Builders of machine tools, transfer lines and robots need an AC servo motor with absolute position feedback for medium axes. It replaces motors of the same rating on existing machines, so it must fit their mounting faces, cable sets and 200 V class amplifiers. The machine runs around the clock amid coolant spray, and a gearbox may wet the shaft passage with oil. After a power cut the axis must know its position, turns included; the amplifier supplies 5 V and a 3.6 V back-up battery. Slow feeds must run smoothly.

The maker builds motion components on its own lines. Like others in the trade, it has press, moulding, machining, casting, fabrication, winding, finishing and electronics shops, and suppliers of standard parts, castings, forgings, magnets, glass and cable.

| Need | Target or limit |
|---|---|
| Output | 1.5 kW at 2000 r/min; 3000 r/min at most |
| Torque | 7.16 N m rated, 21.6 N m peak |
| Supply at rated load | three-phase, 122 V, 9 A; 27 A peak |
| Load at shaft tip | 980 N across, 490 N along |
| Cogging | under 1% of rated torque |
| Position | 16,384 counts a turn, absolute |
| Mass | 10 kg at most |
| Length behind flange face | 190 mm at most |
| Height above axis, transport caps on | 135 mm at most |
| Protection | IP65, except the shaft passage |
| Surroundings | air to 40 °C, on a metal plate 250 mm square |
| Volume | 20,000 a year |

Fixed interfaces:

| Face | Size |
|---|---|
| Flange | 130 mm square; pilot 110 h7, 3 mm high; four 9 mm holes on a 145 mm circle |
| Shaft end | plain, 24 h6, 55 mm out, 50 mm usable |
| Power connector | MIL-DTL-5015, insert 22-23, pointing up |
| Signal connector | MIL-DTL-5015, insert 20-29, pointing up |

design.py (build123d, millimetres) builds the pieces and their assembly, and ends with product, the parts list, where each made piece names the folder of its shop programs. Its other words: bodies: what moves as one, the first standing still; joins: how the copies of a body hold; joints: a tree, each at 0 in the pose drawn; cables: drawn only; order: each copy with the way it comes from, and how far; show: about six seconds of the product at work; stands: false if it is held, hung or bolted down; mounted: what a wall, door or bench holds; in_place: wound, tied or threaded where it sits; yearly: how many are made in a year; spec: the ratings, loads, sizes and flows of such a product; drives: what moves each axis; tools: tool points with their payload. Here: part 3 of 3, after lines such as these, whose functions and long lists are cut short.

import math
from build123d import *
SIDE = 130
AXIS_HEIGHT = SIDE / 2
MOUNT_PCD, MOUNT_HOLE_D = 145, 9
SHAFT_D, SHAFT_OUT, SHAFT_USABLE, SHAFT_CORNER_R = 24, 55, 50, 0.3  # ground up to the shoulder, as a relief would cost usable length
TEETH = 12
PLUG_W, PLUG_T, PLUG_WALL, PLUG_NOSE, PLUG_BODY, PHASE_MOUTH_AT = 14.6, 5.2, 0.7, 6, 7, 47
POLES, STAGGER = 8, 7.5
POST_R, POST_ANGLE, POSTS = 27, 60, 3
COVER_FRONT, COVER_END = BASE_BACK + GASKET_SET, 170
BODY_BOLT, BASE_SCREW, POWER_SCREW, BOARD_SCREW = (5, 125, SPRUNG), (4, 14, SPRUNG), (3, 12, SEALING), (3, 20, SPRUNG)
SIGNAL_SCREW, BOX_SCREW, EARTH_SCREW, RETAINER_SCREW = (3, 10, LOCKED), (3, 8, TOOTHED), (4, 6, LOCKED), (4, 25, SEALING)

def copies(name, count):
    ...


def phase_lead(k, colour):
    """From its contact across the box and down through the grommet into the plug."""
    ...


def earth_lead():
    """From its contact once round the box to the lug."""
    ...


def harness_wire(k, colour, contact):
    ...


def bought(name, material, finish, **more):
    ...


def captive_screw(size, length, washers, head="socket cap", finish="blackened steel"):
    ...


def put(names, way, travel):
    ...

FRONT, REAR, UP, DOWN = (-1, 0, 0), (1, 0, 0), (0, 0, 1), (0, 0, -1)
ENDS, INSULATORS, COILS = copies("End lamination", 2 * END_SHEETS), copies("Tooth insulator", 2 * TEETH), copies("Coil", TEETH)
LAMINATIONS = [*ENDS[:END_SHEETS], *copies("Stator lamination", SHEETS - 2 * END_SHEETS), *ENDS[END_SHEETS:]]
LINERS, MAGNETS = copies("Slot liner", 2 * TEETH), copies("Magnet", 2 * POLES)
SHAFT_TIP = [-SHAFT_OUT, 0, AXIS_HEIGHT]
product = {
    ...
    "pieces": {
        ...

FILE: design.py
        "Emitter": bought("infrared point-source LED 850 nm 20 mA, TO-46 with collimating lens", "steel", "gold", grams=0.3),
        "Turn magnet": bought("SmCo disc magnet 6 x 2.5, magnetised across", "SmCo", "nickel", grams=0.6),
        "Board link": bought("stacking pin header 1x6, 1.27 mm pitch, 10 high", "brass", "black plastic", grams=0.3),
        "Harness socket": bought("JST GH socket SM06B-GHS-TB", "PA6", "cream plastic"),
        "Harness plug": bought("JST GH plug GHR-06V-S", "PBT", "white plastic"),
        "Body bolt": captive_screw(*BODY_BOLT),
        "Base screw": captive_screw(*BASE_SCREW),
        "Power screw": captive_screw(*POWER_SCREW, "pan head"),
        "Signal screw": captive_screw(*SIGNAL_SCREW, "pan head", "nickel"),
        "Board screw": captive_screw(*BOARD_SCREW),
        "Box screw": captive_screw(*BOX_SCREW, finish="zinc steel"),
        "Earth screw": captive_screw(*EARTH_SCREW, "pan head", "zinc steel"),
        # These three kinds are set with thread locker
        "Retainer screw": captive_screw(*RETAINER_SCREW),
        "Cover screw": {"bought": "ISO7045 M3x8"},
        "Detector screw": {"bought": "ISO4762 M2x5"},
    },
    "bodies": {
        "housing": ["Frame-1"],
        # The coupling also slides a few hundredths on its tangs as it turns
        "rotor": ["Shaft-1", "Key-1", *copies("Rotor core", 2), *MAGNETS, "Magnet band-1", *copies("Balance weight", 2),
                  "Front bearing inner-1", "Rear bearing inner-1", "Circlip-1", "Coupling-1", *copies("Coupling spring", 2),
                  "Encoder shaft-1", *copies("Encoder bearing inner", 2), "Encoder clip-1", "Code disc-1", "Turn magnet-1"],
    },
    "joins": [
        *[[a, b, "weld"] for a, b in zip(LAMINATIONS, LAMINATIONS[1:])],  # laser seams along the grooves and the open seam
        *[[sheet, "Frame-1", "press"] for sheet in LAMINATIONS],  # shrunk on
        *[[pin, "Frame-1", "press"] for pin in ("Stator pin-1", "Clocking pin-1", "Clocking pin-2")],
        ["Clocking pin-3", "Encoder base-1", "press"],
        *[[half, LAMINATIONS[0 if k < TEETH else -1], "glue"] for k, half in enumerate(INSULATORS)],  # bonded by the impregnating varnish
        *[[COILS[k % TEETH], half, "glue"] for k, half in enumerate(INSULATORS)],
        *[[COILS[k % TEETH], film, "glue"] for k, film in enumerate(LINERS)],
        *[[name, "Winding board-1", "solder"] for name in (*COILS, "Phase socket-1")],
        ["Phase plug-1", "Phase socket-1", "press"],  # its contacts grip and a latch holds it
        *[[name, "Shaft-1", "press"] for name in (*copies("Rotor core", 2), "Front bearing inner-1", "Rear bearing inner-1")],
        *[[name, f"Rotor core-{k // POLES + 1}", "glue"] for k, name in enumerate(MAGNETS)],
        *[["Magnet band-1", name, "glue"] for name in MAGNETS],  # the band's resin is cured in place
        *[[f"Balance weight-{k}", f"Rotor core-{k}", "glue"] for k in (1, 2)],
        ["Oil seal-1", "Front bracket-1", "press"],
        ["Lead grommet-1", "Frame-1", "press"],
        *[[ring, "Encoder shaft-1", "glue"] for ring in copies("Encoder bearing inner", 2)],  # bonded while the spring preloads them
        *[[ring, "Encoder base-1", "glue"] for ring in copies("Encoder bearing outer", 2)],
        *[[name, "Encoder shaft-1", "glue"] for name in ("Code disc-1", "Turn magnet-1")],
        ["Reticle-1", "Encoder base-1", "glue"],
        ["Board link-1", "Detector board-1", "solder"],
        *[[name, "Main board-1", "solder"] for name in ("Board link-1", "Emitter-1", "Harness socket-1")],
        ["Harness plug-1", "Harness socket-1", "press"],  # its contacts grip and a latch holds it
        ["Power cap-1", "Power receptacle-1", "press"],
        ["Signal cap-1", "Signal receptacle-1", "press"],
        ["Rating label-1", "Frame-1", "glue"],
        ["Approval label-1", "Encoder cover-1", "glue"],
        ["Warning label-1", "Encoder cover-1", "glue"],
    ],
    "joints": [{"name": "shaft", "type": "hinge", "on": "housing", "moves": "rotor", "at": [0, 0, AXIS_HEIGHT], "axis": [1, 0, 0]}],
    # 96 turns a phase on 8 poles give 0.8 N m/A at the shaft when warm: 7.16 N m at 9 A, 21.6 N m at 27 A
    "drives": [{"joint": "shaft", "by": ["Coil-1", "Magnet-1"], "rated": 7.16, "peak": 21.6, "speed": 3000 * 6, "brake": False}],  # rated torque up to 2000 r/min
    "tools": [{"on": "Shaft-1", "at": SHAFT_TIP, "payload_kg": 100}],
    # Supply rails, all from the amplifier, which stands in its own cabinet with breaker, overload trip, stop contactor and dynamic brake:
    #   motor    3-phase 122 V, 9 A rated, 27 A peak: power contacts A, B, C -> 2 mm2 FEP leads -> keyed plug -> winding board -> U, V, W, four coils each, in star
    #   earth    power contact D -> 2 mm2 FEP lead -> ring lug under its own screw on a bare spot of the frame
    #   encoder  5 V, 0.1 A: signal receptacle -> keyed plug -> main board -> controller, line driver, emitter, detector board
    #   back-up  3.6 V, 5 uA from the amplifier's battery, by the same plug: only the two magnetic turn sensors and the sleeping controller
    #   position RS-485 pair and shield, by the same plug
    "cables": [
        *[phase_lead(k, f"{colour} plastic") for k, colour in enumerate(("red", "white", "black"))],
        earth_lead(),
        *[harness_wire(k, f"{colour} plastic", contact) for k, (colour, contact) in enumerate(zip(("red", "black", "orange", "blue", "white", "green"), (2, 1, 0, 11, 10, 9)))],
    ],
    "order": [
        {"group": "winding board", "steps": [
            {"put": ["Winding board-1"]},
            put("Phase socket-1", REAR, 10)]},
        {"group": "stator", "steps": [
            {"put": LAMINATIONS[:1]},
            *[put(sheet, REAR, 5) for sheet in LAMINATIONS[1:]],  # the die does this, peg into pit
            put(INSULATORS[:TEETH], FRONT, 20),
            put(INSULATORS[TEETH:], REAR, 20),
            put(LINERS[:TEETH], REAR, 100),
            put(LINERS[TEETH:], REAR, 100),
            {"put": COILS, "in_place": "wound"},  # the ring and the liners' flaps are open for this, then closed, and the ring welded
            put("@winding board", REAR, 10)]},
        {"group": "front end", "steps": [
            {"put": ["Front bracket-1"]},
            put(["Front bearing inner-1", "Front bearing outer-1"], REAR, 25),
            put("Bearing retainer-1", REAR, 10),
            put(copies("Retainer screw", 4), FRONT, 30),
            put("Front O-ring-1", REAR, 15)]},
        {"group": "rotor", "steps": [
            {"put": ["Shaft-1"]},
            put("Key-1", (0, 1, 0), 15),
            put("Rotor core-1", REAR, 105),
            put("Rotor core-2", REAR, 70),
            put(MAGNETS[:POLES], FRONT, 45),
            put(MAGNETS[POLES:], REAR, 45),
            {"put": ["Magnet band-1"], "in_place": "wound"},
            put("Balance weight-1", FRONT, 10),  # on the balancing machine
            put("Balance weight-2", REAR, 10),
            put(["Rear bearing inner-1", "Rear bearing outer-1"], REAR, 25),
            put("@front end", FRONT, 85),  # pressed on by the inner ring, through the seal's bore
            put("Circlip-1", FRONT, 65),
            put("Oil seal-1", FRONT, 65)]},
        {"group": "main board", "steps": [
            {"put": ["Main board-1"]},
            put("Harness socket-1", REAR, 10),
            put("Emitter-1", FRONT, 10)]},
        {"group": "detector", "steps": [
            {"put": ["Detector board-1"]},
            put("Board link-1", REAR, 10)]},
        {"group": "cover", "steps": [
            {"put": ["Encoder cover-1"]},
            put("Signal gasket-1", UP, 10),
            put("Signal receptacle-1", UP, 20),  # its plug goes down the neck ahead of it
            put(copies("Signal screw", 4), UP, 30)]},
        {"group": "encoder", "steps": [
            {"put": ["Encoder base-1"]},
            put("Clocking pin-3", FRONT, 10),
            put(["Encoder bearing inner-2", "Encoder bearing outer-2"], FRONT, 25),
            put("Encoder spring-1", FRONT, 20),
            put(["Encoder bearing inner-1", "Encoder bearing outer-1"], FRONT, 20),
            put("Encoder shaft-1", REAR, 25),
            {"put": ["Encoder clip-1"], "path": [[0, -10, 0], [-15, 0, 0]]},
            put("@detector", REAR, 15),
            put(copies("Detector screw", 2), REAR, 15),
            put("Reticle-1", REAR, 15),
            put("Code disc-1", REAR, 15),
            put("Turn magnet-1", REAR, 15),
            put("Dust ring-1", REAR, 20),
            put("@main board", REAR, 15),
            put(copies("Board screw", POSTS), REAR, 25),
            put("Cover gasket-1", REAR, 35),
            {"put": ["Harness plug-1"], "path": [[0, 0, 4], [10, 0, 0]]},
            put("@cover", REAR, 40),
            put(copies("Cover screw", 4), FRONT, 15)]},
        {"group": "rear end", "steps": [
            {"put": ["Rear bracket-1"]},
            put("Rear O-ring-1", FRONT, 15),
            put("Wave spring-1", FRONT, 25)]},

        {"group": "coupling", "steps": [
            {"put": ["Coupling-1"]},
            put("Coupling spring-1", FRONT, 5),
            put("Coupling spring-2", REAR, 5)]},
        {"put": ["Frame-1"]},
        put("Stator pin-1", UP, 10),
        put("Clocking pin-1", FRONT, 10),
        put("Clocking pin-2", REAR, 10),
        put("@stator", REAR, 115),
        put("Lead grommet-1", UP, 10),
        put("Box gasket-1", UP, 10),
        put("Power box-1", UP, 15),
        put(copies("Box screw", 4), UP, 35),
        put("Earth lug-1", UP, 30),
        put("Earth screw-1", UP, 35),
        put("Power gasket-1", UP, 10),
        put("Power receptacle-1", UP, 20),  # its plug goes through the grommet ahead of it
        put(copies("Power screw", 4), UP, 30),
        {"put": ["Phase plug-1"], "path": [[0, 0, PLUG_NOSE + 0.3], [20, 0, 0]]},  # a finger seats it through the frame's open end
        put("@rotor", FRONT, 125),
        put("@rear end", REAR, 25),
        put(copies("Body bolt", 4), REAR, 135),
        put("@coupling", REAR, 12),
        put("Encoder O-ring-1", REAR, 12),
        put("@encoder", REAR, 20),
        put(copies("Base screw", 4), REAR, 45),
        put("Rating label-1", (0, 1, 0), 10),
        put(["Approval label-1", "Warning label-1"], REAR, 10),
        put(["Power cap-1", "Signal cap-1"], UP, 15),
    ],
    "show": [{"move": {"shaft": 90}, "seconds": 0.8}, {"move": {"shaft": -180}, "seconds": 1.2}, {"move": {"shaft": 1440}, "seconds": 4, "steady": True}],
    "stands": False,
    "mounted": ["Front bracket-1"],
    "spec": {
        "size": [SHAFT_OUT + COVER_END, SIDE, None],
        "grams": 9000,
        "volts": 122,
        "watts": 1500,  # at the shaft
        "ip": 65,  # but for the shaft passage
        "mates": [["Front bracket-1", f"PCD {MOUNT_PCD}"]],
        "loads": [{"on": "Shaft-1", "newtons": 980, "way": [0, 0, -1], "at": SHAFT_TIP},
                  {"on": "Shaft-1", "newtons": 490, "way": [1, 0, 0], "at": SHAFT_TIP},
                  {"joint": "shaft", "newton_metres": 21.6}],
    },
}
